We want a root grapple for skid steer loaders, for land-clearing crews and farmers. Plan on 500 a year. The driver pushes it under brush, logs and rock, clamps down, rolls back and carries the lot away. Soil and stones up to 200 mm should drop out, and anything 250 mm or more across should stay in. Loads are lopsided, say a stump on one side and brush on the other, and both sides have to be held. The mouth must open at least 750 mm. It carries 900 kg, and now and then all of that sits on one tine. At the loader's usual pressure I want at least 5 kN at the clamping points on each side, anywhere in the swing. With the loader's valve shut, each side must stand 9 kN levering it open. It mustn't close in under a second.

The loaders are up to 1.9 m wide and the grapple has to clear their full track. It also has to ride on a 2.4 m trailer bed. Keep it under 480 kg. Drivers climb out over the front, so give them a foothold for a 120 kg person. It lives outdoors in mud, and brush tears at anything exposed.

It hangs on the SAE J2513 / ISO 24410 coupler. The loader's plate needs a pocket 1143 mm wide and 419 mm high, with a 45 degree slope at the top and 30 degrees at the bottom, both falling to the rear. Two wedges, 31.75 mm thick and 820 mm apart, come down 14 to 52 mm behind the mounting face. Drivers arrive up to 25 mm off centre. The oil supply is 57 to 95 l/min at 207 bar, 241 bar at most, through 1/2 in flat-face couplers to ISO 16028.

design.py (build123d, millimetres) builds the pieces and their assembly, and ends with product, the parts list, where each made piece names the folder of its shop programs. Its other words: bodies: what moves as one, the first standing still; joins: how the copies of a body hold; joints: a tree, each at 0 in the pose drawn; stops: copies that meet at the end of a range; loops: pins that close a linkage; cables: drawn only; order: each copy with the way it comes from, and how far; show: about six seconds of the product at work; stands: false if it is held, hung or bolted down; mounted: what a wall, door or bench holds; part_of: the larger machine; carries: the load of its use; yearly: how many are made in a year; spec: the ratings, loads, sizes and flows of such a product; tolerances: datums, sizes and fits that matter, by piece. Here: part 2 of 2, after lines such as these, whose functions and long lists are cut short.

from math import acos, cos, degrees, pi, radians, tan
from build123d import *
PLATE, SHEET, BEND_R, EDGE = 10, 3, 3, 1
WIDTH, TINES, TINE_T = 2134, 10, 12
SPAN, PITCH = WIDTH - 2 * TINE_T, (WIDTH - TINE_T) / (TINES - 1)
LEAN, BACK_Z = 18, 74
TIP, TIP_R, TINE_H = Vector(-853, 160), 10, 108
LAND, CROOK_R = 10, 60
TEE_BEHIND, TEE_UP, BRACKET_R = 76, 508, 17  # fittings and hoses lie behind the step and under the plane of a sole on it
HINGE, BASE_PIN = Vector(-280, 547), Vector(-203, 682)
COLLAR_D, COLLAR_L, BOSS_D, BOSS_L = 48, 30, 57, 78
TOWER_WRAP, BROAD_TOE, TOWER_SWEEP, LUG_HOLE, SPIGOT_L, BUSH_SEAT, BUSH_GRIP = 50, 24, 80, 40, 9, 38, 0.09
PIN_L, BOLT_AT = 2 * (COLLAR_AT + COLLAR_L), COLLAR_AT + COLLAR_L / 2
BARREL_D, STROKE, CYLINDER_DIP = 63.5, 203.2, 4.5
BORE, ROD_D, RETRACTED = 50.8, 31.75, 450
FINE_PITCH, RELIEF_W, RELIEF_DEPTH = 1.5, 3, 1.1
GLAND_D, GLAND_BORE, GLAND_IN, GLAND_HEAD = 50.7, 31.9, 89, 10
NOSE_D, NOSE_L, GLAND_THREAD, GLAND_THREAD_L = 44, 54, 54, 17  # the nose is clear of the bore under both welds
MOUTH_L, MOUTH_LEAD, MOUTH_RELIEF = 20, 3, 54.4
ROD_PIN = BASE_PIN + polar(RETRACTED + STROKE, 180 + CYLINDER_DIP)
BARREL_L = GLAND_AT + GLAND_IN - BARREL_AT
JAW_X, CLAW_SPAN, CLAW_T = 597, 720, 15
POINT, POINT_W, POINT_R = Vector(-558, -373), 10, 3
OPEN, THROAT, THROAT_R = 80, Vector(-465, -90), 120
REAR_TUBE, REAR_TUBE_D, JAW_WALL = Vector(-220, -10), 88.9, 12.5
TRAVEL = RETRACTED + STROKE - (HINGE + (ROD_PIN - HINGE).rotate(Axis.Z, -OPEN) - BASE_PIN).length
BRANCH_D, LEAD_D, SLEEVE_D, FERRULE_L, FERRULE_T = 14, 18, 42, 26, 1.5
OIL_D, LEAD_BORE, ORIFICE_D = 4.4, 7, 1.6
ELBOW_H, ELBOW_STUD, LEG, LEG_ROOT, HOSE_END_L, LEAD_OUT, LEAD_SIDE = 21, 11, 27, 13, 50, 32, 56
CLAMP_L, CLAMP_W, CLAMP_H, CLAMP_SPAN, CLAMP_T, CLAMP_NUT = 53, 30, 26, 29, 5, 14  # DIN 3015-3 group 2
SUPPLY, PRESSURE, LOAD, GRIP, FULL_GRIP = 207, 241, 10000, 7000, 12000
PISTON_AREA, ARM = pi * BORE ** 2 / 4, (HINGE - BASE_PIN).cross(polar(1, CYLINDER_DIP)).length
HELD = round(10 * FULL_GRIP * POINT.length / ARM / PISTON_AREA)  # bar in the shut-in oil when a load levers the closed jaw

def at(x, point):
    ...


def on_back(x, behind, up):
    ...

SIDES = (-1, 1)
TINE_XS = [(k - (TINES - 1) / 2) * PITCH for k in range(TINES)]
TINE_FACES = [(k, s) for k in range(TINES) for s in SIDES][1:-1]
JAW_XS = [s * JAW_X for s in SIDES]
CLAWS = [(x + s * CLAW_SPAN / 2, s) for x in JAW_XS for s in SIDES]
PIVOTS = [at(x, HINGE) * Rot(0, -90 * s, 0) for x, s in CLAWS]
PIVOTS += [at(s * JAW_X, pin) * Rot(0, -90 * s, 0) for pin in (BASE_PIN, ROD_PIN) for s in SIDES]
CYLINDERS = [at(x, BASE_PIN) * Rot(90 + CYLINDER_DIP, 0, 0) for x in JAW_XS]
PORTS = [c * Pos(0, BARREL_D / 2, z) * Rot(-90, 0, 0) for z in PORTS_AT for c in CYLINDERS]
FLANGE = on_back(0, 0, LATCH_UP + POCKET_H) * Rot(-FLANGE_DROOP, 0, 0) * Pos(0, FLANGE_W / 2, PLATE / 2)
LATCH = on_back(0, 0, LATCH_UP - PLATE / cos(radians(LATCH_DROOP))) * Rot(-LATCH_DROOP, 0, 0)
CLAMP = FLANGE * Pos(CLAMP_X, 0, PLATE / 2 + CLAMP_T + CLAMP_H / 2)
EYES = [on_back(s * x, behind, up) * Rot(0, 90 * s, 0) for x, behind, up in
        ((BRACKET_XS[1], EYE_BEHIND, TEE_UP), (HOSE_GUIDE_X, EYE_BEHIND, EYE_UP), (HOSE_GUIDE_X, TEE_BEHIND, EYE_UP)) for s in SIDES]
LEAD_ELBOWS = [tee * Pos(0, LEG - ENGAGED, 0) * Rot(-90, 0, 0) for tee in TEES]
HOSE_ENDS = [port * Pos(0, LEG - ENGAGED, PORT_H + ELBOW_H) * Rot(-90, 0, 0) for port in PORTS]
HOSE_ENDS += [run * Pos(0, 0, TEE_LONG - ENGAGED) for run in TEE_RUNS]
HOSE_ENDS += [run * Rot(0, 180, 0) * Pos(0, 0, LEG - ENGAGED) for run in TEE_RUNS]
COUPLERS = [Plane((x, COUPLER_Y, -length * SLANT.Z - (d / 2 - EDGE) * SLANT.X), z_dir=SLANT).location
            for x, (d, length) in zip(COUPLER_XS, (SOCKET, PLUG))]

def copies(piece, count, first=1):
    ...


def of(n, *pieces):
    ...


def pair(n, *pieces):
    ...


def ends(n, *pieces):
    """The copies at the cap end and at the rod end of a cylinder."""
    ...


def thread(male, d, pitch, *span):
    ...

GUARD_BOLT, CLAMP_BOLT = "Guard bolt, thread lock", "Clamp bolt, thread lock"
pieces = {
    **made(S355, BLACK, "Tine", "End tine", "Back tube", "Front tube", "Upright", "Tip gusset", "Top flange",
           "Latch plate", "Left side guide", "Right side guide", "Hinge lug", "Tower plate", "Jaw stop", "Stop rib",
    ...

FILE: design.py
pieces["Barrel"]["threads"] = [thread(False, GLAND_THREAD, FINE_PITCH, BARREL_L, BARREL_L - MOUTH_L + RELIEF_W)]
pieces["Gland"]["threads"] = [thread(True, GLAND_THREAD, FINE_PITCH, GLAND_IN - GLAND_THREAD_L, GLAND_IN - RELIEF_W)]

# Joins and order of assembly
X, Y, Z = Vector(1, 0, 0), Vector(0, 1, 0), Vector(0, 0, 1)

UP_BACK, BEHIND = Z.rotate(Axis.X, LEAN), Y.rotate(Axis.X, LEAN)
ALONG, ON_TOP = -Y.rotate(Axis.X, CYLINDER_DIP), Z.rotate(Axis.X, CYLINDER_DIP)
OFF_FLANGE = Plane(FLANGE).z_dir
tines, tubes = ["End tine-1", *copies("Tine", TINES - 2), "End tine-2"], copies("Back tube", 2)
uprights, tip_gussets = copies("Upright", TINES - 2), copies("Tip gusset", len(TINE_FACES))
guides, hose_guides, towers = of(1, "Left side guide", "Right side guide"), copies("Hose guide", 2), copies("Tower plate", 4)
cheeks, ribs = copies("Hinge lug", 8) + towers, copies("Stop rib", 4)


def welds(some, others):
    # MIG; legs equal the thinner wall on the back tubes and are 0.7 of it elsewhere; beads are not drawn
    return [[a, b, "weld"] for a in some for b in others]


def put(what, way, travel):
    return {"put": what, "from": way, "travel": travel}


def collars(n):
    """A pivot's two collars, from left to right."""
    return of(n, "Bolt collar", "Collar")[::1 if n % 2 else -1]


def collared(n):
    """Tacked on a dummy bar that also keeps the cross hole level."""
    return [put([copy], s * X, 15) for copy, s in zip(collars(n), SIDES)]


def pinned(n):
    way = Plane(PIVOTS[n - 1]).z_dir
    return [put(of(n, "Pin"), way, PIN_L + 5), put(of(n, "Cross bolt"), -Y, 70),
            put(of(n, "Lock nut"), Y, 15), put(of(n, "Grease nipple"), way, 15)]


def jaw_steps(n):
    return [
        {"group": f"jaw {n}", "steps": [
            put(of(n, "Jaw tube", "Rear tube"), Z, 100), put(of(2 * n - 1, "Claw"), -X, 50), put(of(2 * n, "Claw"), X, 50),
            put(pair(n, "Jaw gusset"), -Z - Y, 150), put(pair(n, "Rod ear"), 4 * Z - Y, 100), *collared(n + 6),
            put(pair(n, "Hinge boss"), X, BOSS_L), put(pair(n, "Bush"), X, BOSS_L + 5)]},  # bushed once bored and painted
        put([f"@jaw {n}"], Z - Y, 600), *pinned(2 * n - 1), *pinned(2 * n)]


def cylinder_steps(n):
    return [
        {"group": f"gland {n}", "steps": [
            put(of(n, "Gland"), Z, 100), put(of(n, "Rod seal", "Wiper"), ALONG, 40),
            put(of(n, "Backup ring"), -ALONG, 50), put(of(n, "Gland O-ring"), -ALONG, 50)]},
        {"group": f"rod {n}", "steps": [
            put(of(n, "Rod"), Z, 100), put(of(n + 2, "Cross tube"), ALONG, 50), put([f"@gland {n}"], -ALONG, 160),
            *(put([copy], -ALONG, 70) for copy in of(n, "Piston O-ring", "Piston", "Wear ring", "Piston seal", "Piston nut"))]},
        {"group": f"cylinder {n}", "steps": [
            put(of(n, "Barrel"), Z, 100), put(ends(n, "Port"), ON_TOP, 50), put(ends(n, "Guard post"), ON_TOP, 50),
            put(of(n, "Cap"), -ALONG, 50), put(of(n, "Cross tube"), -ALONG, 50),
            put([f"@rod {n}"], ALONG, 150),  # pushed in, then the gland is screwed home on thread lock
            put(ends(n, "Restrictor elbow"), ON_TOP, 50)]},
        put([f"@cylinder {n}"], Z, 200), *pinned(n + 4), *pinned(n + 6), put(ends(n, "Hose end"), -ALONG, 20),
        put(of(n, "Guard"), ON_TOP, 80), put(ends(n, "Washer"), ON_TOP, 30), put(ends(n, GUARD_BOLT), ON_TOP, 30)]


def tee_steps(n, out):
    return [{"group": f"tee {n}", "steps": [put(of(n, "Tee"), Z, 100), put(of(n, "Lead elbow"), Plane(LEAD_ELBOWS[n - 1]).z_dir, 15)]},
            put([f"@tee {n}"], -out, 60), put(of(n, "Bulkhead nut"), out, 25), put(copies("Grommet", 6)[n - 1::2], out, 15),
            put(of(n, "Tee hose end"), out, 20), put(of(n + 2, "Tee hose end"), -out, 20)]


joins = [*welds(tines, ["Back tube-1", "Front tube-1"]), *welds(uprights, tubes), *welds(["Latch plate-1"], tubes[:1]),
         *welds([*pair(1, "End tine", "Tee bracket"), *hose_guides, *cheeks, *ribs, "Top flange-1", "Step-1"], tubes[1:]),
         *welds(guides, [*tubes, "Top flange-1", "Latch plate-1"]), *welds(pair(1, "Tee bracket"), ["Step-1"]),
         *welds([*towers, *hose_guides, "Clamp base-1"], ["Top flange-1"])]
joins += [[f"Grommet-{n}", plate, "snap"] for n, plate in enumerate(pair(1, "Tee bracket") + 2 * hose_guides, 1)]
for copy, (k, _) in zip(tip_gussets, TINE_FACES):
    joins += welds([copy], [tines[k], "Front tube-1"])
for k, copy in enumerate(cheeks + copies("Rod ear", 4)):
    joins += welds([copy], [collars(k // 2 + 1)[k % 2]])
for n in range(1, len(CLAWS) + 1):
    joins += welds(of(n, "Jaw stop"), pair(n, "Hinge lug") + of(n, "Stop rib"))
    joins += welds(of(n, "Hinge boss", "Jaw gusset"), of(n, "Claw"))
    joins += [[*of(n, "Bush", "Hinge boss"), "press"]]  # and shut in between the collars
for n in (1, 2):
    joins += welds(pair(n, "Claw", "Jaw gusset", "Rod ear"), of(n, "Jaw tube")) + welds(pair(n, "Claw"), of(n, "Rear tube"))
    joins += welds(of(n, "Cap") + ends(n, "Port", "Guard post"), of(n, "Barrel"))
    joins += welds(of(n, "Cross tube"), of(n, "Cap")) + welds(of(n + 2, "Cross tube"), of(n, "Rod"))

order = [put(tines[1:-1], Z, 200), put(tubes[:1], UP_BACK + BEHIND, 200), put(["Front tube-1"], X, SPAN),
         put(uprights, UP_BACK, 100), put(tubes[1:], UP_BACK, 100), put(tines[:1], -X, 100), put(tines[-1:], X, 100),
         put(tip_gussets, Z - Y, 150), put(guides, BEHIND, 150), put(["Latch plate-1"], Plane(LATCH).y_dir, 150),
         put(["Top flange-1"], OFF_FLANGE, 100), put(["Clamp base-1"], OFF_FLANGE, 50),
         put(ribs + cheeks + hose_guides, UP_BACK, 200), *(step for n in range(1, 7) for step in collared(n)),
         put(copies("Jaw stop", 4), Z, 100), put(copies("Tee bracket", 2), Z, 100), put(["Step-1"], Z, 100),
         *jaw_steps(1), *jaw_steps(2), *tee_steps(1, -X), *tee_steps(2, X), *cylinder_steps(1), *cylinder_steps(2),
         *(put([copy], OFF_FLANGE, 50) for copy in pair(1, "Clamp half") + of(1, "Clamp cover", CLAMP_BOLT)),
         put(["Female coupler-1", "Male coupler-1"], Z, 100)]

# Hoses: the left tee feeds both cap ends and closes the jaws, the right tee both rod ends
TAILS = [end * Pos(0, 0, HOSE_END_L) for end in HOSE_ENDS]
UNDER_GUARD = [(17, 58, 150), (17, 58, 10)]  # the rod-end hose passes outside the rear post
DROPS = [(JAW_X - 28, -92, 635), (JAW_X - 10, -108, 635)]  # the free loop behind the tower, which takes up the swing
ARCH = [(20, -45, 580), (120, -28, 604), (190, -48, 572)]  # the left lead hose passes behind the right tee
DRAPE = [(362, -25, 541), (350, 45, 585), (300, 45, 645), (225, -30, 632), (172, -130, 622), (162, -284, 606),
         (176, -336, 566), (185, -355, 490), (176, -366, 382), (159, -375, 263), (127, -377, 177), (48, -398, 79),
         (-20, -453, 76), (-47, -493, 146), (-14, -473, 230), (82, -273, 338), (137, -247, 383), (195, -282, 410),
         (219, -349, 398), (196, -400, 351)]
BARE = [(154, -394, 289), (109, -294, 199)]  # the lead hoses beyond their sleeve


def mouth(body, place, way=1):
    return [body, place.position, Plane(place).z_dir * way]


def hose(d, *through, finish="black rubber"):
    """Runs through mouths, and through plain points on the frame."""
    points = [Vector(p[1] if isinstance(p, list) else p) for p in through]
    ways = [(b - a).normalized() for a, b in zip(points[:1] + points, points[1:] + points[-1:])]
    return {"d": d, "finish": finish, "through": [p if isinstance(p, list) else ["frame", p, w] for p, w in zip(through, ways)]}

def branch_hose(n, line, body):
    s, (x, y, z) = SIDES[n - 1], DROPS[line]
    run = [mouth(body, TAILS[2 * line + n - 1]),
           *(mouth(body, CYLINDERS[n - 1] * Pos(s * out, up, along), -1) for out, up, along in UNDER_GUARD if line),
           ["frame", (s * x, y, z), (-s * X - 2 * Z).normalized()]]
    if s == SIDES[line]:
        return hose(BRANCH_D, *run, mouth("frame", EYES[n + 3], -1), mouth("frame", TAILS[4 + line], -1))
    crossing = on_back(0, TEE_BEHIND - LAND, TEE_UP - line * BRANCH_D).position  # on its way to the far tee
    return hose(BRANCH_D, *run, *(mouth("frame", EYES[k], -1) for k in (n + 1, n - 1)), crossing, mouth("frame", TAILS[6 + line], -1))


def lead_hose(elbow, coupler, s):
    run = [(x + s * LEAD_D / 2, y, z - s * LEAD_D / 4) for x, y, z in DRAPE + BARE]
    tail = mouth("frame", elbow * Pos(LEAD_SIDE, 0, LEAD_OUT) * Rot(0, 90, 0))
    held = [mouth("frame", CLAMP * Pos(face * CLAMP_W / 2, -s * CLAMP_SPAN / 2) * Rot(0, 90, 0)) for face in SIDES]
    return hose(LEAD_D, tail, *(ARCH if s < 0 else []), *held, *run, mouth("frame", coupler))


cables = [hose(SLEEVE_D, *DRAPE, finish="#1c1c1e fabric"), *map(lead_hose, LEAD_ELBOWS, COUPLERS, SIDES)]

# Motion: oil moves each rod, and jaw and barrel follow; the claws meet their stops before the rod bottoms
bodies, joints, loops, stops = {"frame": []}, [], [], []
for n, side, x in zip((1, 2), ("left", "right"), JAW_XS):
    jaw, cylinder, ram = f"{side} jaw", f"{side} cylinder", f"{side} rod"
    bodies[jaw] = [*pair(n, "Claw", "Jaw gusset", "Rod ear", "Hinge boss", "Bush"), *of(n, "Jaw tube", "Rear tube"),
                   *collars(n + 6), *of(n + 6, "Pin", "Cross bolt", "Lock nut", "Grease nipple")]
    bodies[cylinder] = [*of(n, "Barrel", "Cap", "Cross tube", "Guard"),
                        *of(n, "Gland", "Gland O-ring", "Backup ring", "Rod seal", "Wiper"),
                        *ends(n, "Port", "Restrictor elbow", "Hose end", "Guard post", "Washer", GUARD_BOLT)]
    bodies[ram] = of(n, "Rod", "Piston", "Piston nut", "Piston seal", "Wear ring", "Piston O-ring") + of(n + 2, "Cross tube")
    joints += [{"name": jaw, "type": "hinge", "on": "frame", "moves": jaw, "at": at(x, HINGE).position, "axis": -X},
               {"name": cylinder, "type": "hinge", "on": "frame", "moves": cylinder, "at": at(x, BASE_PIN).position, "axis": -X},
               {"name": ram, "type": "slide", "on": cylinder, "moves": ram, "at": at(x, ROD_PIN).position, "axis": -ALONG,
                "range": [0, TRAVEL], "holds_by": "load"}]  # oil shut in by the loader's valve holds it
    loops += [{"between": [ram, jaw], "at": at(x, ROD_PIN).position, "axis": X}]
    stops += [{"joint": ram, "at": 0, "between": of(n, "Piston", "Gland")},
              *({"joint": ram, "at": TRAVEL, "between": of(k, "Claw", "Jaw stop")} for k in (2 * n - 1, 2 * n))]
    cables += [branch_hose(n, line, cylinder) for line in (0, 1)]

product = {
    "name": "Skid steer root grapple",
    "yearly": 500,
    "pieces": pieces, "bodies": bodies, "joins": joins, "joints": joints, "loops": loops, "stops": stops,
    "cables": cables, "order": order,
    "show": [{"move": {"left rod": TRAVEL, "right rod": TRAVEL}, "seconds": 2.5},
             {"move": {"left rod": TRAVEL / 2, "right rod": TRAVEL / 2}, "seconds": 1.2},
             {"move": {"right rod": 0}, "seconds": 1.2}, {"move": {"left rod": 0}, "seconds": 1.2}],
    "stands": False, "mounted": ["Top flange-1", "Latch plate-1"],  # at work it hangs on the loader's coupler
    "carries": [{"on": tines, "newtons": LOAD}],
    # With this band and an H7 seat, the bush's grip is twice the scatter of both
    "tolerances": {"Bush": {"features": [{"at": [(BUSH_SEAT + BUSH_GRIP) / 2, 0, 0], "size": [-0.02, 0]}]}},
    "part_of": "skid steer loader",
    "spec": {
        "size": [WIDTH, None, None], "grams": 420000, "use": "vehicle, outdoor",
        # GRIP is that of the closed jaw; over the last 10 degrees of opening it falls to 5.8 kN
        "work": [{"drive": f"{side} rod", "by": "fluid", "out": f"{side} jaw", "travel": OPEN,
                  "newtons": GRIP * POINT.length, "rated": SUPPLY / 10 * pi * BORE ** 2 / 4} for side in ("left", "right")],
        "loads": [*({"in": copy, "bar": HELD} for copy in copies("Barrel", 2)),
                  {"on": "Rear tube-1", "newtons": PRESSURE / 10 * PISTON_AREA * ARM / REAR_TUBE.length, "way": Z},
                  {"on": "Step-1", "newtons": 1500, "way": -Z},
                  {"on": "Tine-2", "newtons": LOAD, "at": at(TINE_XS[2], TIP + Vector(3 * TIP_R, 0)).position, "way": -Z},
                  *({"on": f"Claw-{n}", "newtons": FULL_GRIP / 2, "at": at(x, HINGE + POINT).position,
                     "way": at(0, POINT.normalized()).position.cross(X)} for n, (x, _) in enumerate(CLAWS, 1))],
        "flows": [{"of": "hydraulic oil", "bar": HELD, "in": (end * Pos(0, 0, HOSE_END_L / 2)).position,
                   "out": (port * Pos(0, 0, (BORE - BARREL_D) / 2 - EDGE)).position, "bore": ORIFICE_D}
                  for end, port in zip(HOSE_ENDS, PORTS)],
    },
}
